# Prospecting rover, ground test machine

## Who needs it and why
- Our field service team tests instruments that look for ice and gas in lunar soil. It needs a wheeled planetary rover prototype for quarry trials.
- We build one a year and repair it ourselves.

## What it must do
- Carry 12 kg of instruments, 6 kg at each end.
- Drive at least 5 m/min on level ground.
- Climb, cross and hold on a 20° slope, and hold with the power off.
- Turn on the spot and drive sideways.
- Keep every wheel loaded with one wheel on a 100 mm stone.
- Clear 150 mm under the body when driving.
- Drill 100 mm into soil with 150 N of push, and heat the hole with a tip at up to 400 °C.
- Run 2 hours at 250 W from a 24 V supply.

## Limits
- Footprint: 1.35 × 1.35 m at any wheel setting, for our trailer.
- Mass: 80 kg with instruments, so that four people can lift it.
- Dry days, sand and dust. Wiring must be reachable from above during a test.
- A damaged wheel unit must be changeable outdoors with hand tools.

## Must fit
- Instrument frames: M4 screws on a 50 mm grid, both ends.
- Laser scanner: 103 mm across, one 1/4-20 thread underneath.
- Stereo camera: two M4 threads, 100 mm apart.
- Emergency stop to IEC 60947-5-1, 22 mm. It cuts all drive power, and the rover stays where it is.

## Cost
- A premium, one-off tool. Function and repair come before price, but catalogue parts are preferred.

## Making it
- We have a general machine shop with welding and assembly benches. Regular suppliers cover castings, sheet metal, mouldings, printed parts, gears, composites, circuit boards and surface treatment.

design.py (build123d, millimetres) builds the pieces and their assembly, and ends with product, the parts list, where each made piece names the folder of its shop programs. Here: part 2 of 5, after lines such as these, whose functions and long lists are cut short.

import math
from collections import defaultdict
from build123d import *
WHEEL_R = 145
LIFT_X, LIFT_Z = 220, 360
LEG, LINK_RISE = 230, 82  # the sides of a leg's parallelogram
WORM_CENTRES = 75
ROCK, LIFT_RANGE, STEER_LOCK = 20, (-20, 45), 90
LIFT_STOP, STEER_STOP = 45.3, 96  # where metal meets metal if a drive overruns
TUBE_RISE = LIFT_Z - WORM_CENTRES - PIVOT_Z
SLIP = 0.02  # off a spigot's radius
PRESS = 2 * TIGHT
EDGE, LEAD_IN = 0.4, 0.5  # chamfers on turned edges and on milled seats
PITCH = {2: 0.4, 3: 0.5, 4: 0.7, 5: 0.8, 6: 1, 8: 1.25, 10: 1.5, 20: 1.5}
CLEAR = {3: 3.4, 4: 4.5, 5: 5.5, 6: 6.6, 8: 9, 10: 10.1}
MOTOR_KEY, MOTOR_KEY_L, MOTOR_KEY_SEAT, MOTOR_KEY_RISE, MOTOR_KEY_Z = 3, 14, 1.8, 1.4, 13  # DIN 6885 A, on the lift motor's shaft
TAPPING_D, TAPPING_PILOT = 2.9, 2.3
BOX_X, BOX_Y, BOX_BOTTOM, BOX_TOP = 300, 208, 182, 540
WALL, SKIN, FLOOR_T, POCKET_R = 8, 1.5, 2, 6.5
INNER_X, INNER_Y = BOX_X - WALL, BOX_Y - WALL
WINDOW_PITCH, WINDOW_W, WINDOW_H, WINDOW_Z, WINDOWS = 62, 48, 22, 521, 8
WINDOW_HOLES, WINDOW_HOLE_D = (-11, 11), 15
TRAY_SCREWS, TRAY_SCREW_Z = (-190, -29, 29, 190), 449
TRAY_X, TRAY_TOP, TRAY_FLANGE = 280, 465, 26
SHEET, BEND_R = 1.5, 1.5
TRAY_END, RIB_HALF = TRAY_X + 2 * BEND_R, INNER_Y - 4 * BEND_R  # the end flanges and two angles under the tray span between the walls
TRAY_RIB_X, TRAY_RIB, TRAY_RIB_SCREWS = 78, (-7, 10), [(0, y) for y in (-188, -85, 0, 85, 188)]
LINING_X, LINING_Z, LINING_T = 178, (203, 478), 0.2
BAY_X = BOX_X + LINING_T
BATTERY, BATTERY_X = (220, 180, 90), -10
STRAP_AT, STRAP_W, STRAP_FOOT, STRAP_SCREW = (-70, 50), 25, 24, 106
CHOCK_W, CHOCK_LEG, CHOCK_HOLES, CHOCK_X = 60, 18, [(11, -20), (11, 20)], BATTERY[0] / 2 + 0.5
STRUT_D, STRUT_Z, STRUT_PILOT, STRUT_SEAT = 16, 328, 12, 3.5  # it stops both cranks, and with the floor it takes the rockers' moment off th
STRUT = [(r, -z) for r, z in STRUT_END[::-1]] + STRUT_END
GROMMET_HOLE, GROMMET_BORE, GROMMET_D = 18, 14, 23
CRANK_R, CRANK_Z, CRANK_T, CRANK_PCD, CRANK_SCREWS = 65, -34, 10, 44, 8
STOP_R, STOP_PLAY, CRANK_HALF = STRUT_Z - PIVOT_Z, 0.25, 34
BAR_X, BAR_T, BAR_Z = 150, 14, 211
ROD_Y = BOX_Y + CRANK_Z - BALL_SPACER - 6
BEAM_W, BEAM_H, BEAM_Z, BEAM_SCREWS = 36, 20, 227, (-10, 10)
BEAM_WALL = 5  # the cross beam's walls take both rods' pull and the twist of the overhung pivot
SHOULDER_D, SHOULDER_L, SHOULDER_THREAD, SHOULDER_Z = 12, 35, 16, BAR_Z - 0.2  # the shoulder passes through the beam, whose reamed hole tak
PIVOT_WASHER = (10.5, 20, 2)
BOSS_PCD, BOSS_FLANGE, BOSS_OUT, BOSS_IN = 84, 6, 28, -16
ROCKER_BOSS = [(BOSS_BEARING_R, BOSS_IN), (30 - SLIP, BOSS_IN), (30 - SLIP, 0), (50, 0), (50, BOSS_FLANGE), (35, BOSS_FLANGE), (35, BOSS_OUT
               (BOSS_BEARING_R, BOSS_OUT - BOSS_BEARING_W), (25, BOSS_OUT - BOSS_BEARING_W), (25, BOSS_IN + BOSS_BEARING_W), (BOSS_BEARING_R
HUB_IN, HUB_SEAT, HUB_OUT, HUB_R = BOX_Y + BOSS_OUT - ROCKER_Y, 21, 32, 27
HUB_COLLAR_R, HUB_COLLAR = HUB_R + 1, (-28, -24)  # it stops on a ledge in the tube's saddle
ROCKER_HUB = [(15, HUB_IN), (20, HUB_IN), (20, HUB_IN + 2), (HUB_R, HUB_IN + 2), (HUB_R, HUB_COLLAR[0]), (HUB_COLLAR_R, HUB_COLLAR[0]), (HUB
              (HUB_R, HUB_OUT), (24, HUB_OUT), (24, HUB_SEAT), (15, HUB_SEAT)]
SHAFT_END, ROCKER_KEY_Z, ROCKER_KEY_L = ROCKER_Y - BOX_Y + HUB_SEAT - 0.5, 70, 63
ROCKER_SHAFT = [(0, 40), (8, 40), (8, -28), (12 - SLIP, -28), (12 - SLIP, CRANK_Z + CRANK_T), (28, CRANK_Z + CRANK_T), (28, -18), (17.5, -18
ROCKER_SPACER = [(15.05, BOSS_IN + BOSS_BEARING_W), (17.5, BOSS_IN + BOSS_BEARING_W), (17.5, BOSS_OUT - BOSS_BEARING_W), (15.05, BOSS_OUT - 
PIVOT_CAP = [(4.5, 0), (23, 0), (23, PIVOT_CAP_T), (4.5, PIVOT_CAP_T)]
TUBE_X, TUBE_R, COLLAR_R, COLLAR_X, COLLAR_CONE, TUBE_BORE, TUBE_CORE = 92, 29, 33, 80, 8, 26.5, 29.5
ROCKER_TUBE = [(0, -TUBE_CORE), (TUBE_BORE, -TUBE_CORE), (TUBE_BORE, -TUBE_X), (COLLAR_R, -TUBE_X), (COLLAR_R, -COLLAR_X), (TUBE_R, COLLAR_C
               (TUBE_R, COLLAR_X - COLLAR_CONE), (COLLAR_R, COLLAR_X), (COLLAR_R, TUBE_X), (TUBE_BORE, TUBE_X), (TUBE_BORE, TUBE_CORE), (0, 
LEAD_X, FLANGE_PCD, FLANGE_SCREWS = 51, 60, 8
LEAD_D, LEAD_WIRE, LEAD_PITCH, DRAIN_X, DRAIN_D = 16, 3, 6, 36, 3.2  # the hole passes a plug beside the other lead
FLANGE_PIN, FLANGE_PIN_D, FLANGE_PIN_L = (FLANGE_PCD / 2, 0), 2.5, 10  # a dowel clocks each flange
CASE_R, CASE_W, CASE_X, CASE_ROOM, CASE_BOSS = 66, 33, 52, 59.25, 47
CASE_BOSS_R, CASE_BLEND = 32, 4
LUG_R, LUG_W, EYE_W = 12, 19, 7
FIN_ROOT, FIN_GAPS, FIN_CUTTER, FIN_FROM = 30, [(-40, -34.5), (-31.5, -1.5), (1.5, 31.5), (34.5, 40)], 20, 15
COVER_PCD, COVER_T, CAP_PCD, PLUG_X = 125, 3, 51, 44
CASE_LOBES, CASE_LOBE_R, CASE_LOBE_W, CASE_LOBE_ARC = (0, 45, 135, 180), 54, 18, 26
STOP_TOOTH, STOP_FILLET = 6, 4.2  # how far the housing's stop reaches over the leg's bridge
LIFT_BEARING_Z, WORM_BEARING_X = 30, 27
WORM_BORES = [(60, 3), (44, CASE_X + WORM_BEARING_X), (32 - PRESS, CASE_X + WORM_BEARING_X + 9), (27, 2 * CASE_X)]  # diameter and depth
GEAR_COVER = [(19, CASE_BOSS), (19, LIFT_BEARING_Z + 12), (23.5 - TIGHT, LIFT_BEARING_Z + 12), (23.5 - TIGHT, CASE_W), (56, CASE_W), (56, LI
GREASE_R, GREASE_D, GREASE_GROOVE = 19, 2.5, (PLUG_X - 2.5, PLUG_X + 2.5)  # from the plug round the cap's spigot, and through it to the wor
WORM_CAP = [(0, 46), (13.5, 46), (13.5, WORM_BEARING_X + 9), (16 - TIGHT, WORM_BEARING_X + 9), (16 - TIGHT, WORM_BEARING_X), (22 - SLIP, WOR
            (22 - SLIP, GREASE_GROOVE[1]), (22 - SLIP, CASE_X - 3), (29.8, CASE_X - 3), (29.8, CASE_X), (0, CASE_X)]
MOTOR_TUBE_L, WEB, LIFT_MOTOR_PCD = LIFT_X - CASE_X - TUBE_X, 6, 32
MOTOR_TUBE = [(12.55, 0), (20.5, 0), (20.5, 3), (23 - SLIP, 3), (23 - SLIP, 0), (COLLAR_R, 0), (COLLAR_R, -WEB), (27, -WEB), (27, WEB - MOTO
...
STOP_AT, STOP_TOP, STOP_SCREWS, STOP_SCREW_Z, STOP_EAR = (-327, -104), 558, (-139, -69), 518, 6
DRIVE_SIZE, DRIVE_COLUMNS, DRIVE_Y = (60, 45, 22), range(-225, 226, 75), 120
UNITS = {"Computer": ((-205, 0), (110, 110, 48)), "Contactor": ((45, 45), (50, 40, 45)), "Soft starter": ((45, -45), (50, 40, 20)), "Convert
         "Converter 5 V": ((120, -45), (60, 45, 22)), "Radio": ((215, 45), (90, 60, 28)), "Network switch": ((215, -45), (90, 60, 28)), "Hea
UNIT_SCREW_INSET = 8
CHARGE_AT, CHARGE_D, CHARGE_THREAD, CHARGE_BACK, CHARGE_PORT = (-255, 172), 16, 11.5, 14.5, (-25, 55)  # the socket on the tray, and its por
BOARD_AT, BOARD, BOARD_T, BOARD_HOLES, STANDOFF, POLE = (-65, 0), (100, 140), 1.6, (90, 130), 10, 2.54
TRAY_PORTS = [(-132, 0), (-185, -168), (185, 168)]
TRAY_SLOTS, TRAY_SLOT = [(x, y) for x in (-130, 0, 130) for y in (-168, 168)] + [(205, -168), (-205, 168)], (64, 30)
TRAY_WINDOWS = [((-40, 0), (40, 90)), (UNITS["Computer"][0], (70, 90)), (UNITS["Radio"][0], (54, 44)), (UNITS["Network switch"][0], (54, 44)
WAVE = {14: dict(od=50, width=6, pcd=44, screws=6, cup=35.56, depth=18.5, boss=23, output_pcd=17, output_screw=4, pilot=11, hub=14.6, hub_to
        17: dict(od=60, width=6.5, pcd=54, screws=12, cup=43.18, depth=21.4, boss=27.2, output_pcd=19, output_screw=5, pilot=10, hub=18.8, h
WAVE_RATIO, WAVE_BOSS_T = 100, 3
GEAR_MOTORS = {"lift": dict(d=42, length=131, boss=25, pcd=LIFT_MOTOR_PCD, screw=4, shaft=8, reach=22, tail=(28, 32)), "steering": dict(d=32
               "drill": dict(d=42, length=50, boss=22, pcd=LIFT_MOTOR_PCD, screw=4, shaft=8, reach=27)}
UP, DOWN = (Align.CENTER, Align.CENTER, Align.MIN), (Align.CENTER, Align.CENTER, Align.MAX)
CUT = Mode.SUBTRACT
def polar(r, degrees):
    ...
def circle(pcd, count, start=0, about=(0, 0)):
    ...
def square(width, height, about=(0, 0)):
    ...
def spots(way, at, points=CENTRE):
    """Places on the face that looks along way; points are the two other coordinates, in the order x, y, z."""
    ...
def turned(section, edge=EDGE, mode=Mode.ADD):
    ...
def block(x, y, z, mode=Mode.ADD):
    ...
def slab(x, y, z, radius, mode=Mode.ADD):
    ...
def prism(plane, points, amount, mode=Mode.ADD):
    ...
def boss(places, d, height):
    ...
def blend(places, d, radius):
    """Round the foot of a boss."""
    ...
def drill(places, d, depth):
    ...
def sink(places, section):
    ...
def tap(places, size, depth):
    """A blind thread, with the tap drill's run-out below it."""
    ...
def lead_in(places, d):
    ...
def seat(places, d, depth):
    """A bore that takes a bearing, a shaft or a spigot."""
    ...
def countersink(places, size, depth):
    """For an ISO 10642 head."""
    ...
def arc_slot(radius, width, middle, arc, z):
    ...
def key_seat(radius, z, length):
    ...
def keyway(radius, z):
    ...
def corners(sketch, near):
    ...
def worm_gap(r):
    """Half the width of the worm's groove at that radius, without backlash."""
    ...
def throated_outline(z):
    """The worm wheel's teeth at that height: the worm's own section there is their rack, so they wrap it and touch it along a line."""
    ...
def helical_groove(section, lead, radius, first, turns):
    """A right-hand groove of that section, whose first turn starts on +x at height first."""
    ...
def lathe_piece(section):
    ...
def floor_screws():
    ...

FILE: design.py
def strap_screws():
    return [(x, s * STRAP_SCREW) for x in STRAP_AT for s in (-1, 1)] + [(BATTERY_X + s * (CHOCK_X + x), y) for x, y in CHOCK_HOLES for s in (-1, 1)]


def make_floor():
    with BuildPart() as floor:
        slab((-BOX_X, BOX_X), (-BOX_Y, BOX_Y), (0, FLOOR_T), 2)
        drill(spots("+Z", FLOOR_T, floor_screws() + strap_screws()), CLEAR[4], FLOOR_T)
    return floor.part


def make_bay_lining():
    with BuildPart() as film:
        block((-LINING_X, LINING_X), LINING_Z, (0, LINING_T))
        used = {(-y, z) for y, z in NOSE_SCREWS + BRACKET_SCREWS} | set(STAGE_SCREWS + CRADLE_SCREWS)
        drill(spots("+Z", LINING_T, sorted(used)), CLEAR[4], LINING_T)
    return film.part


def window_plug(holes):
    with BuildPart() as plug:
        slab((-WINDOW_W / 2 - 3, WINDOW_W / 2 + 3), (-WINDOW_H / 2 - 3, WINDOW_H / 2 + 3), (-1, 0), 2)
        slab((0.1 - WINDOW_W / 2, WINDOW_W / 2 - 0.1), (0.1 - WINDOW_H / 2, WINDOW_H / 2 - 0.1), (0, WALL), 3.5)
        if holes:
            drill(spots("+Z", WALL, [(x, 0) for x in holes]), WINDOW_HOLE_D, WALL + 1)
    return plug.part


def make_cable_plate():
    return window_plug(WINDOW_HOLES)


def make_window_liner():  # it keeps the rear leg's cables off the window's edge
    with BuildPart() as liner:
        add(window_plug(()))
        slab((1.5 - WINDOW_W / 2, WINDOW_W / 2 - 1.5), (1.5 - WINDOW_H / 2, WINDOW_H / 2 - 1.5), (-1, WALL), 3, CUT)
        fillet(liner.faces().sort_by(Axis.Z)[0].inner_wires()[0].edges(), 1.5)
    return liner.part


def make_window_blank():
    return window_plug(())


def folded(outside, width, plane, t=SHEET):
    """A strip along a line of square bends, which lies on the left of that line; the bends' inner radius is its thickness."""
    points = [Vector(p) for p in outside]
    normals = [Vector(a.Y - b.Y, b.X - a.X).normalized() * t for a, b in zip(points, points[1:])]
    other = [p + n for p, n in zip(points, [normals[0], *(a + b for a, b in zip(normals, normals[1:])), normals[-1]])]
    with BuildSketch(plane) as section:
        Polygon(*[(p.X, p.Y) for p in points + other[::-1]], align=None)
        for k in range(1, len(points) - 1):
            left = normals[k - 1].cross(normals[k]).Z > 0
            for p, outer in ((points[k], left), (other[k], not left)):
                fillet(corners(section, [(p.X, p.Y)]), t + t * outer)
    extrude(section.sketch, width, dir=plane.z_dir)


def unit_screws(at, size):
    return [(at[0] + s * (size[0] / 2 - UNIT_SCREW_INSET), at[1]) for s in (-1, 1)]


def drive_places():
    return [(x, s * DRIVE_Y) for s in (-1, 1) for x in DRIVE_COLUMNS]


def tray_screws():
    return [p for at in drive_places() for p in unit_screws(at, DRIVE_SIZE)] + [p for at, size in UNITS.values() for p in unit_screws(at, size)]


def rib_places():
    return [Rot(0, 0, turn) * Pos(TRAY_RIB_X, 0, TRAY_TOP - SHEET) for turn in (0, 180)]


def rib_screws():
    return [(side * TRAY_RIB_X, y) for side in (-1, 1) for _, y in TRAY_RIB_SCREWS]


def make_tray():
    with BuildPart() as tray:
        for half, length, plane in ((INNER_Y, TRAY_X, Plane.YZ), (TRAY_END, RIB_HALF, Plane.XZ)):
            folded([(half, -TRAY_FLANGE), (half, 0), (-half, 0), (-half, -TRAY_FLANGE)], 2 * length, plane.offset(-length))
        drill(spots("+Z", 0, tray_screws() + square(*BOARD_HOLES, BOARD_AT)), CLEAR[3], SHEET)
        drill(spots("+Z", 0, rib_screws()), CLEAR[4], SHEET)
        drill(spots("+Z", 0, TRAY_PORTS), GROMMET_HOLE, SHEET)
        drill(spots("+Z", 0, [CHARGE_AT]), CHARGE_D + 0.2, SHEET)  # GX16
        with BuildSketch():
            with Locations(*TRAY_SLOTS):
                SlotOverall(*TRAY_SLOT)
            for at, size in TRAY_WINDOWS:
                with Locations(at):
                    RectangleRounded(*size, 8)
        extrude(amount=-SHEET, mode=CUT)
        drill(spots("+Y", INNER_Y, [(x, TRAY_SCREW_Z - TRAY_TOP) for x in TRAY_SCREWS]), 5.4, 2 * INNER_Y)  # self-clinching nuts M4
    return tray.part


def make_tray_rib():
    edge, web = TRAY_RIB
    with BuildPart() as rib:
        folded([(web, -TRAY_FLANGE), (web, 0), (edge, 0)], 2 * RIB_HALF, Plane.XZ.offset(-RIB_HALF))
        drill(spots("+Z", 0, TRAY_RIB_SCREWS), CLEAR[4], SHEET)
    return rib.part


def make_battery_strap():
    side, top = BATTERY[1] / 2 + 0.5 + BEND_R, BATTERY[2]
    with BuildPart() as strap:
        folded([(-side - STRAP_FOOT, 0), (-side, 0), (-side, top), (side, top), (side, 0), (side + STRAP_FOOT, 0)], STRAP_W, Plane.YZ.offset(-STRAP_W / 2))
        drill(spots("+Z", SHEET, [(0, -STRAP_SCREW), (0, STRAP_SCREW)]), CLEAR[4], SHEET)
    return strap.part


def make_battery_chock():
    with BuildPart() as chock:
        folded([(0, CHOCK_LEG), (0, 0), (CHOCK_LEG, 0)], CHOCK_W, Plane.XZ.offset(-CHOCK_W / 2))
        drill(spots("+Z", SHEET, CHOCK_HOLES), CLEAR[4], SHEET)
    return chock.part


def make_wall_strut():
    with BuildPart() as strut:
        turned(STRUT)
        tap(spots("+Z", STRUT[-1][1]) + spots("-Z", STRUT[0][1]), 6, 17)
    return strut.part


def make_distribution_board():
    with BuildPart() as board:
        block((-BOARD[0] / 2, BOARD[0] / 2), (-BOARD[1] / 2, BOARD[1] / 2), (0, BOARD_T))
        drill(spots("+Z", BOARD_T, square(*BOARD_HOLES)), 3.2, BOARD_T)
    return board.part


def make_stop_housing():
    x, y = STOP_AT
    with BuildPart() as housing:
        slab((x - 25, -BOX_X), (y - 25, y + 25), (STOP_TOP - 75, STOP_TOP - 3), 3)
        slab((x - 28, x + 32), (y - 40, y + 40), (STOP_TOP - 3, STOP_TOP), 3)
        block((-BOX_X - STOP_EAR, -BOX_X), (STOP_SCREWS[0] - 7, STOP_SCREWS[1] + 7), (STOP_SCREW_Z - 7, STOP_SCREW_Z + 7))
        block((x - 22.5, -BOX_X), (y - 22.5, y + 22.5), (STOP_TOP - 72.5, STOP_TOP - 3), CUT)
        drill(spots("+Z", STOP_TOP, [STOP_AT]), 22.3, 3)  # IEC 60947-5-1, 22 mm
        drill(spots("-X", -BOX_X - STOP_EAR, [(v, STOP_SCREW_Z) for v in STOP_SCREWS]), CLEAR[4], STOP_EAR)
    return housing.part


# ---- Differential
def make_cross_beam():
    with BuildPart() as beam:
        block((-INNER_Y, INNER_Y), (-BEAM_W / 2, BEAM_W / 2), (0, BEAM_H))
        for side in (-1, 1):
            slab((side * 15, side * (INNER_Y - 19)), (BEAM_WALL - BEAM_W / 2, BEAM_W / 2 - BEAM_WALL), (2.5, BEAM_H), POCKET_R, CUT)
        drill(spots("+Z", BEAM_H), PIVOT_WASHER[1] + 2, BEAM_Z + BEAM_H - SHOULDER_Z - SHOULDER_L)
        seat(spots("-Z", 0), SHOULDER_D, BEAM_H)
        for way, side in (("+X", 1), ("-X", -1)):
            tap(spots(way, side * INNER_Y, [(y, BEAM_H / 2) for y in BEAM_SCREWS]), 5, 14)
    return beam.part


def make_differential_bar():
    with BuildPart() as bar:
        with BuildSketch():
            Polygon((ROD_Y + 11, -11), (ROD_Y + 11, 11), (0, 22), (-ROD_Y - 11, 11), (-ROD_Y - 11, -11), (0, -22), align=None)
            fillet(vertices(), 8)
            with Locations((-ROD_Y / 2, 0), (ROD_Y / 2, 0)):
                SlotOverall(ROD_Y - 40, 16, mode=CUT)
        extrude(amount=BAR_T)
        seat(spots("+Z", BAR_T), 16, BAR_T)
        drill(spots("+Z", BAR_T, [(-ROD_Y, 0), (ROD_Y, 0)]), 8, BAR_T)
    return bar.part


def make_crank():
    top, swing = STOP_R + STRUT_D / 2 + 7, ROCK - math.degrees(STOP_PLAY / STOP_R) + 0.05
    with BuildPart() as crank:
        with BuildSketch(Plane.XY.offset(CRANK_Z)) as outline:
            Polygon((-CRANK_HALF, top), (-CRANK_HALF, 0), (-11, -CRANK_R - 12), (11, -CRANK_R - 12), (CRANK_HALF, 0), (CRANK_HALF, top), align=None)
            fillet(outline.vertices().group_by(Axis.Y)[-1], 18)
            fillet(outline.vertices().group_by(Axis.Y)[0], 10)
            SlotArc(Edge.make_three_point_arc(*[polar(STOP_R, 90 + a) for a in (-swing, 0, swing)]), STRUT_D + 2 * STOP_PLAY, mode=CUT)
            with Locations((0, 37), (0, -41)):
                SlotOverall(34, 13, mode=CUT)
        extrude(amount=CRANK_T)
        seat(spots("+Z", CRANK_Z + CRANK_T), 24, CRANK_T)
        drill(spots("-Z", CRANK_Z, circle(CRANK_PCD, CRANK_SCREWS)), CLEAR[5], CRANK_T)
        drill(spots("-Z", CRANK_Z, [(0, -CRANK_R)]), 8, CRANK_T)
    return crank.part


# ---- Rocker
def make_rocker_boss():
    with BuildPart() as piece:
        turned(ROCKER_BOSS)
        drill(spots("+Z", BOSS_FLANGE, circle(BOSS_PCD, 6)), CLEAR[5], BOSS_FLANGE)
    return piece.part


def make_rocker_shaft():
    with BuildPart() as shaft:
        turned(ROCKER_SHAFT)
        drill(spots("-Z", CRANK_Z + CRANK_T, circle(CRANK_PCD, CRANK_SCREWS)), 5, 6)
        tap(spots("+Z", SHAFT_END), 8, 20)
        key_seat(15, ROCKER_KEY_Z, ROCKER_KEY_L)
    return shaft.part


def make_rocker_hub():
    with BuildPart() as hub:
        turned(ROCKER_HUB)
        keyway(15, (HUB_IN, HUB_OUT))
    return hub.part


def make_rocker_spacer():
    return lathe_piece(ROCKER_SPACER)


def make_pivot_cap():
    return lathe_piece(PIVOT_CAP)


def make_rocker_tube():
    with BuildPart() as tube:
        turned(ROCKER_TUBE)
        drill(spots("+Y", COLLAR_R, [(-TUBE_RISE, 0)]), 2 * HUB_R + 0.1, 2 * COLLAR_R)  # the hub's saddle
        drill(spots("+Y", COLLAR_R, [(-TUBE_RISE, 0)]), 2 * HUB_COLLAR_R + 0.2, COLLAR_R + HUB_COLLAR[1])
        drill(spots("+X", COLLAR_R, [(0, -LEAD_X), (0, LEAD_X)]), LEAD_D, 12)
        drill(spots("-X", -COLLAR_R, [(0, -DRAIN_X), (0, DRAIN_X)]), DRAIN_D, 12)
        for way, side in (("+Z", 1), ("-Z", -1)):
            tap(spots(way, side * TUBE_X, circle(FLANGE_PCD, FLANGE_SCREWS, 22.5)), 3, 7.5)
            drill(spots(way, side * TUBE_X, [FLANGE_PIN]), FLANGE_PIN_D, FLANGE_PIN_L / 2 + 0.5)
    return tube.part


def make_motor_tube():
    with BuildPart() as tube:
        turned(MOTOR_TUBE)
        for z in (0, WEB - MOTOR_TUBE_L):
            drill(spots("+Z", z, circle(FLANGE_PCD, FLANGE_SCREWS, 22.5)), CLEAR[3], WEB)
            drill(spots("+Z", z, [FLANGE_PIN]), FLANGE_PIN_D + 0.05, WEB)
        drill(spots("+Z", 0, circle(LIFT_MOTOR_PCD, 4, 45)), CLEAR[4], WEB)
    return tube.part


def fin_path():
    """The ends and the middle of the arc that the middle of the fin cutter follows, as (y, z)."""
    return [(-WORM_CENTRES - a, b) for a, b in (polar(FIN_ROOT + FIN_CUTTER, t) for t in (FIN_FROM - 90, 0, 90 - FIN_FROM))]


def make_worm_housing():
    worm = [(-WORM_CENTRES, 0)]
    waist = -math.sqrt(CASE_R**2 - CASE_X**2)
    with BuildPart() as case:
        with BuildSketch() as outline:
            Circle(CASE_R)
            Rectangle(2 * CASE_X, WORM_CENTRES, align=(Align.CENTER, Align.MAX))
            fillet(corners(outline, [(-CASE_X, waist), (CASE_X, waist)]), 8.5)
        extrude(amount=CASE_W, both=True)
        boss(spots("+X", -CASE_X, worm), 2 * CASE_W, 2 * CASE_X)
        boss(spots("-Z", -CASE_W), 2 * CASE_BOSS_R, CASE_BOSS - CASE_W)
        blend(spots("-Z", -CASE_W), 2 * CASE_BOSS_R, CASE_BLEND)
        with BuildSketch() as lugs:
            Circle(CASE_R)
            Rectangle(2 * LUG_R, LINK_RISE, align=(Align.CENTER, Align.MIN))
            fillet(corners(lugs, [(-LUG_R, CASE_R), (LUG_R, CASE_R)]), 8.5)
            with Locations((0, LINK_RISE)):
                Circle(LUG_R)
        extrude(amount=LUG_W, both=True)
        with BuildSketch(Plane.XY.offset(-CASE_W)) as stop:  # the leg's bridge meets it
            Polygon((LEG_FROM - 14, LEG_H), (LEG_FROM + STOP_TOOTH, LEG_H), (LEG_FROM + STOP_TOOTH, LEG_H + 5), (LEG_FROM - 24, LEG_H + 17), align=None, rotation=LIFT_STOP)
            Circle(CASE_R)
            fillet(corners(stop, [polar(CASE_R, LIFT_STOP + 20)]), STOP_FILLET)
            fillet(corners(stop, [polar(CASE_R, LIFT_STOP + 40)]), 8.5)
        extrude(amount=CASE_W - LUG_W)
        block((-CASE_X, CASE_X), (CASE_R + 0.5, 2 * CASE_R), (-EYE_W, EYE_W), CUT)
        drill(spots("+Z", LUG_W, [(0, LINK_RISE)]), CLEAR[10], LUG_W)
        drill(spots("-Z", -LUG_W, [(0, LINK_RISE)]), 10, LUG_W)
        for x0, x1 in FIN_GAPS:
            with BuildSketch(Plane.YZ.offset(x0)):
                SlotArc(Edge.make_three_point_arc(*fin_path()), 2 * FIN_CUTTER)
            extrude(amount=x1 - x0, mode=CUT)
        for d, floor in ((2 * CASE_ROOM, -LIFT_BEARING_Z), (47 - PRESS, -LIFT_BEARING_Z - 12), (38, -CASE_BOSS)):
            drill(spots("+Z", CASE_W), d, CASE_W - floor)
        lead_in(spots("+Z", -LIFT_BEARING_Z), 47 - PRESS)
        for angle in CASE_LOBES:
            arc_slot(CASE_LOBE_R, CASE_LOBE_W, angle, CASE_LOBE_ARC, (-LIFT_BEARING_Z, CASE_W))
        for d, depth in WORM_BORES:
            drill(spots("+X", CASE_X, worm), d, depth)
        for (_, depth), (d, _) in zip(WORM_BORES[:2], WORM_BORES[1:]):
            lead_in(spots("+X", CASE_X - depth, worm), d)
        seat(spots("-X", -CASE_X, worm), 46, 13)
        tap(spots("+Z", CASE_W, circle(COVER_PCD, 8, 22.5)), 3, 6.5)
        tap(spots("+X", CASE_X - 3, circle(CAP_PCD, 6, 0, worm[0])), 3, 6.5)
        tap(spots("-X", -CASE_X, circle(FLANGE_PCD, FLANGE_SCREWS, 22.5, worm[0])), 3, 7.5)
        drill(spots("-X", -CASE_X, [(FLANGE_PIN[0] - WORM_CENTRES, 0)]), FLANGE_PIN_D, FLANGE_PIN_L / 2 + 0.5)
        drill(spots("-Z", -CASE_W, [(-PLUG_X, -WORM_CENTRES), (PLUG_X, -WORM_CENTRES)]), 4, 14)  # plugs: grease for the motor's key, and for the worm
    return case.part


def make_gear_cover():
    with BuildPart() as cover:
        turned(GEAR_COVER)
        fillet(cover.edges().filter_by(GeomType.CIRCLE).filter_by_position(Axis.Z, CASE_W + COVER_T, CASE_W + COVER_T).sort_by(SortBy.RADIUS)[0], CASE_BLEND)
        drill(spots("+Z", CASE_W + COVER_T, circle(COVER_PCD, 8, 22.5)), CLEAR[3], COVER_T)
    return cover.part


def make_worm_cap():
    with BuildPart() as cap:
        turned(WORM_CAP)
        countersink(spots("+Z", CASE_X, circle(CAP_PCD, 6)), 3, 3)
        drill(spots("-Z", WORM_BEARING_X, circle(2 * GREASE_R, 3)), GREASE_D, GREASE_GROOVE[0] - WORM_BEARING_X)
    return cap.part


def make_worm():
    gap = [(r, side * (worm_gap(r) + BACKLASH / 2)) for side in (-1, 1) for r in (WORM_ROOT_R, WORM_TIP_R + 0.5)[::-side]]
    socket, end = GEAR_MOTORS["lift"]["shaft"], WORM_BEARING_X + 9
    with BuildPart() as worm:
        turned(WORM)
        helical_groove(gap, WORM_LEAD, WORM_ROOT_R, -4 * WORM_LEAD, 8)
        seat(spots("-Z", WORM_TAIL), socket, WORM_SOCKET)
        drill(spots("+Z", end), WORM_HOLLOW, end - WORM_TAIL - WORM_SOCKET)
        block((0, socket / 2 + MOTOR_KEY_RISE), (-MOTOR_KEY / 2, MOTOR_KEY / 2), (WORM_TAIL, WORM_TAIL + WORM_SOCKET), CUT)
    return worm.part


def make_worm_wheel():
    with BuildPart() as wheel:
        for z in (-WORM_FACE / 2, 0, WORM_FACE / 2):
            with BuildSketch(Plane.XY.offset(z)):
                Polygon(*throated_outline(z), align=None)
        loft()
        seat(spots("-Z", -WORM_FACE / 2), 2 * WHEEL_BORE_R, WORM_FACE / 2 + WHEEL_FLANGE[0])
        drill(spots("+Z", WORM_FACE / 2), 2 * WHEEL_BORE_R, WORM_FACE / 2 - WHEEL_FLANGE[1])
        drill(spots("+Z", WORM_FACE / 2), 2 * WHEEL_FLANGE_R, WORM_FACE)
        drill(spots("+Z", WHEEL_FLANGE[1], circle(WHEEL_PCD, WHEEL_SCREWS)), CLEAR[4], WORM_FACE / 2)
    return wheel.part

def make_wheel_centre():
    pcd, count, d = WHEEL_HOLES
    with BuildPart() as centre:
        turned(WHEEL_CENTRE)
        drill(spots("+Z", WHEEL_WEB[1], circle(WHEEL_PCD, WHEEL_SCREWS)), 4, WHEEL_HUB)
        drill(spots("+Z", WHEEL_WEB[1], circle(pcd, count, 180 / count)), d, WHEEL_HUB)
        keyway(LIFT_SHAFT_R, (-WHEEL_HUB, WHEEL_HUB))
    return centre.part


def make_lift_shaft():
    with BuildPart() as shaft:
        turned(LIFT_SHAFT)
        for z, length in LIFT_KEYS:
            key_seat(LIFT_SHAFT_R, z, length)
        tap(spots("+Z", LIFT_SHAFT_HALF) + spots("-Z", -LIFT_SHAFT_HALF), 8, 17)
    return shaft.part


def make_wheel_spacer():
    return lathe_piece(WHEEL_SPACER)


def make_thrust_ring():
    return lathe_piece(THRUST_RING)


# ---- Leg; x runs from the lift axis to the knee, z along both axes
def bolts(x):
    return [(x, -BOLT_Y), (x, BOLT_Y)]


def make_leg_beam():
    with BuildPart() as beam:
        block((LEG_FROM, LEG_TO), (-LEG_H, LEG_H), (-LEG_T, LEG_T))
        drill(spots("+Z", LEG_T, bolts(ROOT_BOLT_X) + bolts(KNEE_BOLT_X)), CLEAR[6], 2 * LEG_T)
        drill(spots("+Z", LEG_T, LEG_DOWELS), DOWEL_D, 2 * LEG_T)
        with BuildSketch(Plane.XZ.offset(LEG_H)):  # pocket from below
            with Locations(((ROOT_BOLT_X + KNEE_BOLT_X) / 2, 0)):
                RectangleRounded(72, 23, POCKET_R)
        extrude(amount=-53, mode=CUT)
        drill(spots("+Z", LEG_T, [(BEAM_SCREW_X, 0)]), 4, 2 * LEG_T)  # a spare thread, closed by a screw
        drill(spots("+Z", LEG_T, [(BEAM_SCREW_X, y) for y in BEAM_HOLES]), CLEAR[3], 2 * LEG_T)
        drill(spots("+Z", LEG_T, [(BEAM_HOLLOW_X, 0)]), BEAM_HOLLOW_D, 2 * LEG_T)
    return beam.part


def make_root_cheek():
    lobe = LEG_H - BOLT_Y
    with BuildPart() as cheek:
        block((0, BRIDGE_X), (-LEG_H, LEG_H), (CHEEK_ARM, CHEEK_OUT))
        fillet(cheek.edges().filter_by(Axis.Y).group_by(Axis.X)[-1].sort_by(Axis.Z)[-1], CHEEK_ROUND)
        boss(spots("+Z", CHEEK_HUB), 2 * LEG_H, CHEEK_OUT - CHEEK_HUB)
        block((LEG_FROM, BRIDGE_X), (-LEG_H, LEG_H), (LEG_T, CHEEK_ARM))
        with BuildSketch(Plane.XY.offset(LEG_T)) as lobes:
            with Locations((LEG_FROM, 0)):
                Rectangle(BRIDGE_X - LEG_FROM, 2 * LEG_H, align=(Align.MIN, Align.CENTER))
            with Locations(*bolts(ROOT_BOLT_X)):
                Circle(lobe)
                Rectangle(ROOT_BOLT_X - LEG_FROM, 2 * lobe, align=(Align.MAX, Align.CENTER))
            fillet(corners(lobes, [(BRIDGE_X, lobe - BOLT_Y), (BRIDGE_X, BOLT_Y - lobe)]), 5.5)
        extrude(amount=ROOT_BOSS - LEG_T)
        seat(spots("-Z", CHEEK_HUB), 2 * LIFT_SHAFT_R, CHEEK_OUT)
        drill(spots("+Z", CHEEK_OUT), 50, CAP_T)
        keyway(LIFT_SHAFT_R, (0, CHEEK_OUT))
        drill(spots("+Z", ROOT_BOSS, bolts(ROOT_BOLT_X)), CLEAR[6], ROOT_BOSS)
        drill(spots("-Z", LEG_T, [(ROOT_DOWEL_X, 0)]), DOWEL_D, 9)
        drill(spots("+Z", CHEEK_OUT, CHEEK_SCREWS), 3, CHEEK_OUT - CHEEK_ARM)
        slab((LEG_H + 2, LEG_FROM - 4), (-12, 12), (CHEEK_ARM, CHEEK_OUT - 3), 8.5, CUT)
        drill(spots("-Z", CHEEK_HUB, circle(CHEEK_HOLES[0], 9)[1:]), *CHEEK_HOLES[1:])
        drill(spots("-Z", LEG_T, [(ROOT_DOWEL_X, y) for y in BRIDGE_HOLES]), 7, CHEEK_ARM - LEG_T - 4)
        sink(spots("+Z", CHEEK_OUT, [(CHEEK_BEVEL_X, -LEG_H)]), [(0, 0), (CHEEK_BEVEL, 0), (0, -CHEEK_BEVEL)])
        prism(Plane.YZ.offset(CHEEK_BEVEL_X), [(-LEG_H - CHEEK_BEVEL, CHEEK_OUT), (CHEEK_BEVEL - LEG_H, CHEEK_OUT), (-LEG_H, CHEEK_OUT - CHEEK_BEVEL)], BRIDGE_X, CUT)
    return cheek.part


def make_mirrored_root_cheek():
    plain = make_root_cheek()
    with BuildPart() as cheek:
        add(plain)
        mirror(about=Plane.XZ, mode=Mode.REPLACE)
    return cheek.part


def make_root_cap():
    with BuildPart() as cap:
        turned(ROOT_CAP)
        countersink(spots("+Z", CHEEK_OUT + 1), 8, CAP_T + 1)
    return cap.part


def make_knee_cheek():
    knee = (LEG, 0)
    with BuildPart() as cheek:
        block((KNEE_FROM, LEG), (-LEG_H, LEG_H), (LEG_T, KNEE_PLATE))
        boss(spots("+Z", LEG_T, bolts(KNEE_BOLT_X)), KNEE_BOSS_D, KNEE_BOSS - LEG_T)
        blend(spots("+Z", KNEE_PLATE, bolts(KNEE_BOLT_X)), KNEE_BOSS_D, KNEE_BLEND)
        block((KNEE_FROM, LEG), (-LEG_H, LEG_H), (LEG_T, KNEE_BOSS), Mode.INTERSECT)
        boss(spots("+Z", LEG_T, [knee]), 2 * LEG_H, KNEE_OUT - LEG_T)
        drill(spots("+Z", KNEE_OUT, [knee]), 33, KNEE_OUT)
        seat(spots("+Z", KNEE_OUT, [knee]), 37 - PRESS, KNEE_OUT - KNEE_BEARING_Z)
        drill(spots("+Z", KNEE_BOSS, bolts(KNEE_BOLT_X)), CLEAR[6], KNEE_BOSS)
        drill(spots("-Z", LEG_T, KNEE_DOWELS), DOWEL_D, 7.5)  # blind, so the dowels stay in
        tap(spots("+Z", KNEE_OUT, circle(RING_PCD, 4, 0, knee)), 3, 6.5)
        slab((KNEE_FROM + 3, KNEE_FROM + 23), (-11, 11), (LEG_T, KNEE_PLATE - 3), POCKET_R, CUT)
    return cheek.part


def make_knee_ring():
    with BuildPart() as ring:
        turned(KNEE_RING)
        countersink(spots("+Z", KNEE_OUT + 3, circle(RING_PCD, 4)), 3, 3)
    return ring.part


def make_knee_upright():
    with BuildPart() as upright:
        with BuildSketch() as outline:
            Circle(20)
            Rectangle(2 * POST_R, FORK_FROM, align=(Align.CENTER, Align.MIN))
            fillet(corners(outline, [(-POST_R, 15), (POST_R, 15)]), 8.5)
        extrude(amount=POST_W, both=True)
        block((-POST_R, POST_R), (FORK_FROM, LINK_RISE), (-LUG_W, LUG_W))
        boss(spots("+Z", -LUG_W, [(0, LINK_RISE)]), 2 * POST_R, 2 * LUG_W)
        boss(spots("+Z", -KNEE_BEARING_Z), 28.6, 2 * KNEE_BEARING_Z)
        with BuildSketch(Plane.YZ):
            with Locations((FORK_SLOT + LINK_RISE / 2, 0)):
                SlotOverall(LINK_RISE, 2 * EYE_W)
        extrude(amount=POST_R, both=True, mode=CUT)
        seat(spots("+Z", KNEE_BEARING_Z) + spots("-Z", -KNEE_BEARING_Z), 25, KNEE_BEARING_Z + 1)
        drill(spots("+Z", LUG_W, [(0, LINK_RISE)]), CLEAR[10], 2 * LUG_W)
    return upright.part


def knee_tube(section, thread, depth, flats):
    with BuildPart() as tube:
        turned(section)
        tap(spots("-Z", section[0][1]), thread, depth)
        drill(spots("+Z", section[-1][1]), KNEE_BORE, section[-1][1] - section[0][1] - depth - 10)
        for side in (-1, 1):
            block((side * flats / 2, side * PAD_W), (-PAD_W, PAD_W), FLATS_Z, CUT)
    return tube.part


def make_knee_shaft():
    return knee_tube(KNEE_SHAFT, 6, 14, SHAFT_FLATS)


def make_knee_stay():
    return knee_tube(KNEE_STAY, 10, 20, STAY_FLATS)


def make_tie_rod():  # both threads are right-handed, so its length is set by half turns of a rod end
    with BuildPart() as rod:
        turned(TIE_ROD)
        with BuildSketch():
            RegularPolygon(TIE_AF / 2, 6, major_radius=False)
        extrude(amount=TIE_HALF, both=True, mode=Mode.INTERSECT)
    return rod.part


# ---- Steering; +y points away from the box
def column_sockets():
    return spots("-Y", -PAD_Y, [(0, LIFT_Z), (0, LIFT_Z + LINK_RISE)])


def column_outline(r):
    with BuildSketch(Plane.XY.offset(COLUMN_Z)) as outline:
        Circle(r)
        Rectangle(2 * PAD_W, PAD_Y, align=(Align.CENTER, Align.MAX))
        fillet(corners(outline, [(s * PAD_W, -math.sqrt(r * r - PAD_W**2)) for s in (-1, 1)]), 10.5)
    return outline.sketch


def make_steering_column():
    with BuildPart() as column:
        boss(spots("+Z", COLUMN_Z), 3 * COLUMN_FOOT_R, COLUMN_COLLAR - COLUMN_Z)  # the collar is blended first, and then cut to its outline
        extrude(column_outline(COLUMN_R), COLUMN_TOP - COLUMN_Z)
        fillet(column.faces().filter_by(Axis.Z).sort_by(Axis.Z)[1].inner_wires()[0].edges(), COLUMN_BLEND)
        extrude(column_outline(COLUMN_FOOT_R), COLUMN_TOP - COLUMN_Z, mode=Mode.INTERSECT)
        turned([(0, COLUMN_TOP), *COLUMN_BORE, (0, COLUMN_Z)], 0, CUT)
        for angle in COLUMN_LOBES:
            arc_slot(COLUMN_LOBE_R, COLUMN_LOBE_W, angle, COLUMN_LOBE_ARC, (STEER_BEARINGS[1] + 10, COLUMN_TOP))
        lead_in(spots("-Z", COLUMN_Z), 2 * COLUMN_BORE[-1][0])
        arc_slot(COLUMN_LOBE_R, COLUMN_LOBE_W, 90, COLUMN_LOBE_ARC, (MOUNT_FOOT, COLUMN_TOP))
        drill(spots("-Z", COLUMN_Z, [polar(*at) for at in COLUMN_HOLES]), 7, STEER_BEARINGS[1] + 7 - COLUMN_Z)
        drill(spots("-Z", COLUMN_Z, [(0, -STOP_PIN_R)]), STOP_PIN_D, STOP_PIN_L / 2 + 0.5)
        drill(column_sockets(), SPIGOT_D, SPIGOT_TAP)
        drill(column_sockets(), SPIGOT_D - PITCH[SPIGOT_D], SPIGOT_DRILL)
        drill(spots("+Y", COLUMN_R, [(0, STEER_SENSOR_Z)]), 8, 12)
        tap(spots("+Z", COLUMN_TOP, circle(COLUMN_PCD, 6)), 3, 7.5)
    return column.part


def make_steering_shaft():
    with BuildPart() as shaft:
        turned(STEER_SHAFT)
        tap(spots("-Z", HEAD_SEAT, circle(HEAD_PCD, 6)), 4, 10.5)
        tap(spots("+Z", STEER_SHAFT_TOP, circle(WAVE[14]["output_pcd"], 6)), 4, 10.5)
    return shaft.part


def make_steering_spacer():
    return lathe_piece(STEER_SPACER)


def make_preload_nut():
    with BuildPart() as nut:
        turned(PRELOAD_NUT)
        drill(spots("+Z", NUT_Z + NUT_T, circle(*NUT_PINS)), 2.6, 4)  # for a pin spanner
    return nut.part


def make_gear_mount():
    with BuildPart() as mount:
        turned(GEAR_MOUNT)
        drill(spots("+Z", MOUNT_TOP, circle(COLUMN_PCD, 6)), CLEAR[3], MOUNT_TOP - COLUMN_TOP)
        drill(spots("+Z", STEER_GEAR_Z, circle(WAVE[14]["pcd"], 6)), 3, STEER_GEAR_Z - MOUNT_FOOT)
    return mount.part


def make_motor_adapter():
    with BuildPart() as adapter:
        turned(MOTOR_ADAPTER)
        drill(spots("+Z", STEER_MOTOR_Z, circle(WAVE[14]["pcd"], 6) + circle(STEER_MOTOR_PCD, 4, 45)), CLEAR[3], 20)
        block((-3, 3), (-26, -17), (STEER_GEAR_Z + 6, STEER_GEAR_Z + 11), CUT)  # for the set screw
    return adapter.part


def make_steering_can():
    with BuildPart() as can:
        for inset, top, mode in ((0, CAN_TOP, Mode.ADD), (CAN_WALL, CAN_TOP - CAN_WALL, CUT)):
            with BuildSketch(Plane.XY.offset(CAN_FOOT)) as outline:
                Circle(CAN_R - inset)
                Polygon((CAN_FLAT + 12 - inset, 15), (CAN_FLAT - inset, CAN_BULGE - inset), (inset - CAN_FLAT, CAN_BULGE - inset), (inset - CAN_FLAT - 12, 15), align=None)
                fillet(outline.vertices().group_by(Axis.Y)[-1], 5 - inset)
            extrude(amount=top - CAN_FOOT, mode=mode)
            if not inset:
                chamfer(can.edges().group_by(Axis.Z)[-1], 1.5)
        screws = circle(COLUMN_PCD, 2)
        boss(spots("+Z", MOUNT_TOP, screws), 11, CAN_TOP - CAN_WALL - MOUNT_TOP)
        drill(spots("+Z", CAN_TOP, screws), 6.4, CAN_TOP - MOUNT_TOP - 6)
        drill(spots("+Z", CAN_TOP, screws), CLEAR[3], CAN_TOP - MOUNT_TOP)
        prism(Plane.YZ.offset(-CAN_BULGE), [(-CAN_BULGE, CAN_FOOT), (16, CAN_FOOT), (-25, COLUMN_TOP + 0.5), (-CAN_BULGE, COLUMN_TOP + 0.5)], 2 * CAN_BULGE, CUT)
        prism(Plane.YZ.offset(-CAN_BULGE), [(34, CAN_FOOT), (CAN_BULGE + 1, CAN_FOOT), (CAN_BULGE + 1, CAN_FOOT + 30)], 2 * CAN_BULGE, CUT)
    return can.part


def make_arm_head():
    with BuildPart() as head:
        with BuildSketch(Plane.XY.offset(HEAD_Z)) as outline:
            Circle(COLUMN_FOOT_R)
            Rectangle(2 * TONGUE_W, ARM_Y + ARM_GROOVE, align=(Align.CENTER, Align.MIN))
            fillet(corners(outline, [(-TONGUE_W, 30), (TONGUE_W, 30)]), 10.5)
        extrude(amount=HEAD_TOP - HEAD_Z)
        slab((-16, 16), (46, 58), (HEAD_TOP, HEAD_TOP + 7), 2)
        drill(spots("+Z", HEAD_TOP + 7, [(x, 52) for x in (-10, 0, 10)]), 2.6, 5)
        seat(spots("+Z", HEAD_TOP), 40, HEAD_TOP - HEAD_SEAT)
        swing = STEER_STOP - math.degrees((STOP_SLOT_W - STOP_PIN_D) / 2 / STOP_PIN_R)
        arc_slot(STOP_PIN_R, STOP_SLOT_W, 270, 2 * swing, (HEAD_Z + 2, HEAD_TOP))  # for the stop pin; the tongue's side stays solid, and carries the wheel
        drill(spots("-Z", HEAD_Z, circle(HEAD_PCD, 6)), 7.5, 5)
        drill(spots("-Z", HEAD_Z, circle(HEAD_PCD, 6)), CLEAR[4], HEAD_TOP - HEAD_Z)
        tap(spots("+Y", ARM_Y + ARM_GROOVE, [(x, WHEEL_R + ARM_SCREW_Y) for x in ARM_SCREWS]), 6, 15)
    return head.part


# ---- Wheel drive; z runs outward along the axle, y is up
def brake_posts():
    return [polar(BRAKE_POST_R, angle) for angle in BRAKE_POST_ANGLES]


def make_brake_plate():
    with BuildPart() as plate:
        with BuildSketch():
            Circle(BRAKE_D / 2 + 2)
            for angle, at in zip(BRAKE_POST_ANGLES, brake_posts()):
                with Locations((at[0] / 2, at[1] / 2)):
                    SlotCenterToCenter(BRAKE_POST_R, 7, angle)
        extrude(amount=BRAKE_PLATE_T)
        drill(spots("+Z", BRAKE_PLATE_T), 16.5, BRAKE_PLATE_T)
        drill(spots("+Z", BRAKE_PLATE_T, brake_posts() + circle(BRAKE_PCD, 3, 30)), CLEAR[3], BRAKE_PLATE_T)
    return plate.part


def make_arm_plate():
    with BuildPart() as plate:
        boss(spots("+Z", ARM_Y), 2 * ARM_W, ARM_T)
        block((-ARM_W, ARM_W), (0, ARM_HEIGHT), (ARM_Y, ARM_FACE))
        for side in (-1, 1):
            block((side * (ARM_W - ARM_RIB_W), side * ARM_W), (ARM_RIB_FROM, ARM_HEIGHT), (ARM_FACE, ARM_FACE + ARM_RIB_H))
        for half, y in ((23, (36, 98)), (18, (103, 165))):
            slab((-half, half), y, (ARM_Y + 2.5, ARM_FACE), POCKET_R, CUT)
        block((-ARM_W, ARM_W), (HEAD_Z - WHEEL_R - SLIP, HEAD_TOP - WHEEL_R + SLIP), (ARM_Y, ARM_Y + ARM_GROOVE), CUT)
        seat(spots("-Z", ARM_Y), 50, 2)
        drill(spots("-Z", ARM_Y), 13.5, ARM_T)
        countersink(spots("+Z", ARM_FACE, circle(AXLE_PCD, 6)), 4, ARM_T)
        drill(spots("+Z", ARM_FACE, [(x, ARM_SCREW_Y) for x in ARM_SCREWS]), CLEAR[6], ARM_T)
        drill(spots("+Z", ARM_FACE, SHROUD_SCREWS + brake_posts() + circle(2 * SADDLE_SCREW, 2, 0, (0, BELT_CENTRES))), 3, ARM_T)
    return plate.part


def make_motor_saddle():
    with BuildPart() as saddle:
        slab((-31, 31), (-17, 17), (0, SADDLE_H), 3)
        block((-19, 19), (-17, 17), (0, SADDLE_H - SADDLE_WEB), CUT)
        drill(spots("+Z", SADDLE_H), 16, SADDLE_H)
        drill(spots("+Z", SADDLE_H, circle(DRIVE_MOTOR_PCD, 3, 180)), CLEAR[3], SADDLE_H)
        drill(spots("+Z", SADDLE_H, circle(2 * SADDLE_SCREW, 2)), 4.2, SADDLE_H)  # wide, to tension the belt
    return saddle.part


def make_drive_cover():
    with BuildPart() as cover:
        for inset, mode in ((0, Mode.ADD), (SHROUD_WALL, CUT)):
            r, top, out = ARM_W + 0.3 + SHROUD_WALL - inset, ARM_HEIGHT + 0.3 + SHROUD_WALL - inset, SHROUD_OUT - inset
            with BuildPart(mode=mode) as form:
                boss(spots("+Z", SHROUD_IN), 2 * r, out - SHROUD_IN)
                prism(Plane.YZ.offset(-r), [(0, SHROUD_IN), (top, SHROUD_IN), (top, 86 - inset), (top - 12, 104 - inset), (SHROUD_KNEE - inset / 2, out), (0, out)], 2 * r)
                fillet([e for e in form.edges() if e.center().Z > out - 0.01 and e.center().Y < SHROUD_KNEE - 5], 2.6 - inset)
        boss(spots("+Z", ARM_FACE, SHROUD_SCREWS), 9, SHROUD_OUT - SHROUD_WALL - ARM_FACE)
        drill(spots("+Z", SHROUD_OUT, SHROUD_SCREWS), CLEAR[3], SHROUD_OUT)
        drill(spots("+Z", SHROUD_OUT, SHROUD_SCREWS), 6, SHROUD_OUT - ARM_FACE - SHROUD_FOOT)
        drill(spots("-Z", ARM_FACE), 2 * (belt_back() + BELT_GAP), BELT_Z + BELT_W / 2 + 2 - ARM_FACE)  # the lower bosses stand back from the belt
        boss(spots("-Y", SHROUD_PLUG_Y, [(0, SHROUD_CABLE)]), SHROUD_PLUG_D + 4, 20)
        drill(spots("+Y", SHROUD_PLUG_Y, [(0, SHROUD_CABLE)]), SHROUD_PLUG_D, 40)
    return cover.part


def make_stub_axle():
    with BuildPart() as axle:
        turned(STUB_AXLE)
        tap(spots("-Z", SPLINE_Z, circle(WAVE[17]["pcd"], 12, 15)), 3, 7)
        tap(spots("+Z", ARM_Y + 2, circle(AXLE_PCD, 6)), 4, 10)
        drill(spots("-Y", -40, [(0, SPLINE_Z + 2.7)]), 3.4, 20)  # for the set screw's key
    return axle.part


def make_input_shaft():
    with BuildPart() as shaft:
        turned(INPUT_SHAFT)
        for z in INPUT_FLATS:
            block((-4, 4), (-5, -3.5), z, CUT)
        tap(spots("-Z", INPUT_FROM), 3, 7)
    return shaft.part


def make_seal_collar():
    return lathe_piece(SEAL_COLLAR)


def make_hub_drum():
    with BuildPart() as drum:
        turned(HUB_DRUM)
        drill(spots("+Z", -DRUM_END, circle(2 * SPOKE_R, 2 * GROUSERS)), SPOKE_HOLE, -2 * DRUM_END)
        tap(spots("-Z", DRUM_END, circle(DRUM_PCD, 6, 10)), 3, 6.5)
    return drum.part


def make_hub_cap():
    with BuildPart() as cap:
        turned(HUB_CAP)
        countersink(spots("-Z", DRUM_END - 3, circle(DRUM_PCD, 6, 10)), 3, 3)
        drill(spots("+Z", CAP_SEAT, circle(WAVE[17]["output_pcd"], 6)), CLEAR[5], CAP_FLOOR)
        drill(spots("+Z", CAP_SEAT), WAVE[17]["pilot"], 3)
    return cap.part


def make_clamp_ring():
    with BuildPart() as ring:
        turned(CLAMP_RING)
        drill(spots("+Z", WAVE_BOSS_T + CLAMP_T, circle(WAVE[17]["output_pcd"], 6)), 5, CLAMP_T)
    return ring.part


# ---- Wheel; the grousers lie on odd multiples of half a step, the spokes between them
def spoke_elbow(hand):
    """hand: 1 for a spoke that leaves the flange's outer face and leads, -1 for one that leaves its inner face and trails."""
    return Vector(SPOKE_R, 0, SPOKE_Z + hand * (FLANGE_T / 2 + 1.7) - 0.6)


def nipple_place(hand):
    """On the rim's lip, one step from the hub hole on +x; z points out along the spoke."""
    mouth = Vector(*polar(RIM_LIP, hand * SPOKE_STEP), NIPPLE_Z)
    return Location(Plane(mouth, z_dir=mouth - spoke_elbow(hand)))


def laced(hand):
    """The turns about the axle of the spokes of one hand, on one side."""
    return [Rot(0, 0, k * SPOKE_STEP) for k in range(hand < 0, GROUSERS, 2)]


def nipple_places():
    return [turn * nipple_place(hand) for hand in (1, -1) for turn in laced(hand)]


def rivet_places(radius):
    return [Rot(0, 0, RIVET_TURN + k * SPOKE_STEP) * spots("+X", radius, [(0, RIVET_Z)])[0] for k in range(GROUSERS)]


def make_rim_ring():
    hole, mouth = NIPPLE_HOLE / 2, NIPPLE_SEAT / 2
    with BuildPart() as ring:
        turned(RIM_RING)
        drill(spots("+Z", RIM_Z, circle(2 * RIM_HOLE_R, RIM_HOLES)), CLEAR[3], RIM_T)
        with BuildSketch(Plane.XY.offset(RIM_Z)):
            with PolarLocations(RIM_R, GROUSERS, SPOKE_STEP / 2):
                SlotCenterToCenter(2 * (RIM_R - TENON_R + 0.4), GROUSER_T + NOTCH_PLAY)
        extrude(amount=-RIM_T, mode=CUT)
        sink(nipple_places(), [(0, 1.5), (mouth + 1.5, 1.5), (hole, hole - mouth), (hole, -4), (0, -4)])
        drill(rivet_places(RIM_LIP + 0.5), RIVET_HOLE, 3)
    return ring.part


def make_grouser():
    """The blade stands along x from the axle. Each end takes a screw, and has a tenon that lies in a notch of the rim."""
    half, t = GROUSER_HALF, GROUSER_T
    end = [(GROUSER_FOOT, half), (TENON_R, half), (TENON_R, RIM_Z - EDGE), (RIM_R - EDGE, RIM_Z - EDGE), (WHEEL_R, GROUSER_TIP)]
    with BuildPart() as grouser:
        prism(Plane.XZ.offset(-t / 2), end + [(r, -z) for r, z in end[::-1]], t)
        for side in (-1, 1):
            block((GROUSER_FOOT, 2 * RIM_HOLE_R - GROUSER_FOOT), (-GROUSER_BOSS / 2, GROUSER_BOSS / 2), (side * (half - GROUSER_BOSS_L), side * half))
        drill(spots("+Y", GROUSER_BOSS / 2, [(TENON_R - TENON_RELIEF / 2, side * half) for side in (-1, 1)]), TENON_RELIEF, GROUSER_BOSS)
        drill(spots("+Y", t / 2, [(GROUSER_HOLE_R, (k - (GROUSER_HOLES - 1) / 2) * GROUSER_PITCH) for k in range(GROUSER_HOLES)]), GROUSER_HOLE_D, t)
        tap(spots("+Z", half, [(RIM_HOLE_R, 0)]) + spots("-Z", -half, [(RIM_HOLE_R, 0)]), 3, 6.5)
    return grouser.part


def strip_start():
    """The angle at which a mesh strip begins; its ends meet under a grouser."""
    return -SPOKE_STEP / 2 + math.degrees(STRIP_GAP / 2 / STRIP_R)


def make_mesh_strip():
    """Its rivets pass through the mesh, and draw it down on the rim's lip."""
    with BuildPart() as strip:
        with BuildSketch(Plane.XZ.rotated((0, 0, strip_start()))):
            with Locations((STRIP_R, LIP_Z)):
                Rectangle(STRIP_T, MESH_HALF - LIP_Z, align=Align.MIN)
        revolve(axis=Axis.Z, revolution_arc=360 - math.degrees(STRIP_GAP / STRIP_R))
        drill(rivet_places(STRIP_R + 1), RIVET_HOLE, 2)
    return strip.part

# ---- Front bay, in the rover's own coordinates
def make_front_payload_box():
    (y0, y1), (z0, z1) = NOSE_Y, NOSE_Z
    with BuildPart() as box:
        for t, mode in ((0, Mode.ADD), (NOSE_WALL, CUT)):
            prism(Plane.XZ.offset(t - y1), [(BAY_X + t, z0 + t), (NOSE_CHIN[0] - t / 2, z0 + t), (NOSE_X - t, NOSE_CHIN[1] + t / 3), (NOSE_X - t, z1), (BAY_X + t, z1)], y1 - y0 - 2 * t, mode)
        boss(spots("-Z", z1, SHELF_SCREWS), 10, 16)
        drill(spots("+Z", z1, SHELF_SCREWS), TAPPING_PILOT, 12)
        drill(spots("-X", BAY_X, NOSE_SCREWS), CLEAR[4], NOSE_WALL)
        drill(spots("+X", NOSE_X, NOSE_SCREWS), 8, NOSE_X - BAY_X - NOSE_WALL)  # for screw and driver, under the foil
        boss(spots("+Z", z0, [LAMP_STUD]), 46, LAMP_PAD)
        drill(spots("-Z", z0, [LAMP_STUD]), CLEAR[6], LAMP_PAD)
    return box.part


def make_scanner_shelf():
    (x0, x1), (y0, y1), top = SHELF_X, SHELF_Y, NOSE_Z[1] + SHEET
    with BuildPart() as shelf:
        folded([(x1, top - SHELF_DROP), (x1, top), (x0, top)], y1 - y0, Plane.XZ.offset(-y1))
        drill(spots("+Z", top, SHELF_SCREWS), CLEAR[3], SHEET)
        drill(spots("+Z", top, [SCANNER_AT]), 6.8, SHEET)  # 1/4-20 UNC
        drill(spots("+X", x1, [(y, CAMERA_Z) for y in CAMERA_SCREWS]), CLEAR[4], SHEET)
        for y in SHELF_SLOTS:
            block((x1 - SHEET, x1), (y - 15, y + 15), (top - 20, top - 11), CUT)
    return shelf.part


def hood_place():
    """At the hood's lower front edge; x looks forward and down."""
    return Pos(HOOD_AT) * Rot(0, HOOD_TILT, 0)


def make_imager_hood():
    with BuildPart() as hood:
        block((-HOOD_L, 0), (-HOOD_W / 2, HOOD_W / 2), (0, HOOD_H))
        fillet([e for e in hood.edges() if e.center().Z > 0], 3)
        block((HOOD_WALL - HOOD_L, -HOOD_WALL), (HOOD_WALL - HOOD_W / 2, HOOD_W / 2 - HOOD_WALL), (0, HOOD_H - HOOD_WALL), CUT)
        boss(spots("+X", 0, [(0, HOOD_H / 2)]), 34, 4)
        drill(spots("+X", 4, [(0, HOOD_H / 2)]), 28, 10)
        drill(spots("-X", -HOOD_L, [(y, 7) for y in HOOD_SCREWS]), CLEAR[3], HOOD_WALL)
        drill(spots("-X", -HOOD_L, [(0, HOOD_H / 2 - 25)]), 14, HOOD_WALL)  # for the lead
    return hood.part


def make_imager_bracket():
    (x, y, z), hood = HOOD_AT, hood_place()
    heel, y0, y1 = (hood * Pos(-HOOD_L, 0, 0)).position, y - HOOD_W / 2, y + HOOD_W / 2
    toe = (hood * Pos(-10, 0, 0)).position
    with BuildPart() as bracket:
        prism(Plane.XZ.offset(-y1), [(BAY_X, z), (toe.X, z), (toe.X, toe.Z), (heel.X, heel.Z), (heel.X - 20, z + 34), (BAY_X, z + 34)], HOOD_W)
        prism(Plane.XZ.offset(4 - y1), [(BAY_X + 5, z + 4), (heel.X + 70, z + 4), (heel.X - 2, heel.Z - 5), (heel.X - 2, heel.Z), (BAY_X + 5, heel.Z)], HOOD_W - 8, CUT)
        block((BAY_X, BAY_X + 5), (BRACKET_SCREWS[0][0] - 8, BRACKET_SCREWS[1][0] + 8), (z + 6, z + 34))  # ears, beside the hood
        drill(spots("-X", BAY_X, BRACKET_SCREWS), CLEAR[4], 5)
        with Locations(hood * Pos(IMAGER_X, 0, 0)):
            Box(20, 52, HOOD_H / 2 - 15, align=UP)
            Box(20, 28, HOOD_H / 2 - 19, align=UP, mode=CUT)
        with Locations(*[hood * Pos(HOOD_WALL - HOOD_L + 6, v, 0) for v in HOOD_SCREWS]):
            Box(12, 12, 13, align=UP)
        drill([hood * p for p in spots("-X", HOOD_WALL - HOOD_L, [(v, 7) for v in HOOD_SCREWS])], TAPPING_PILOT, 12)
        drill([hood * p for p in spots("+Z", HOOD_H / 2 - 15, [(IMAGER_X, v) for v in IMAGER_SCREWS])], TAPPING_PILOT, 10)
    return bracket.part


# ---- Rear bay
def make_drill_plate():
    top, posts = DRILL_Z + DRILL_PLATE, [(DRILL_AT[0] + x, DRILL_AT[1] + y) for x, y in DECK_POSTS]
    with BuildPart() as plate:
        block((DRILL_X[0], CARRIAGE_X), DRILL_Y, (DRILL_Z, top))
        block((DRILL_X[1], CARRIAGE_X), (STAGE_Y + BACK_HALF + 15, DRILL_Y[1]), (DRILL_Z, top), CUT)
        fillet(plate.edges().filter_by(Axis.Z).sort_by_distance((DRILL_X[1], STAGE_Y + BACK_HALF + 15, top))[0], 5.5)
        for x, y in PLATE_POCKETS:
            slab(x, y, (DRILL_Z + 1.5, top), POCKET_R, CUT)
        seat(spots("-Z", DRILL_Z, [DRILL_AT]), 48, DRILL_PLATE)
        drill(spots("+Z", top, circle(DRILL_PCD, 6, 0, DRILL_AT)), 4, DRILL_PLATE)
        drill(spots("+Z", top, posts + [(CARRIAGE_X - 4, y) for y in BACK_SCREWS]), CLEAR[4], DRILL_PLATE)
        seat(spots("+Z", top, posts), POST_PILOT, POST_SEAT)
        for way, y in zip(("-Y", "+Y"), DRILL_Y):
            tap(spots(way, y, [(x, DRILL_Z + DRILL_PLATE / 2) for x in COVER_SCREWS]), 3, 7.5)
    return plate.part


def make_drill_back():
    with BuildPart() as back:
        block((CARRIAGE_X - 8, CARRIAGE_X), (STAGE_Y - BACK_HALF, STAGE_Y + BACK_HALF), (DRILL_Z + DRILL_PLATE, BACK_Z))
        drill(spots("+X", CARRIAGE_X, CARRIAGE_SCREWS), CLEAR[4], 8)
        tap(spots("-Z", DRILL_Z + DRILL_PLATE, [(CARRIAGE_X - 4, y) for y in BACK_SCREWS]), 4, 11.5)
    return back.part
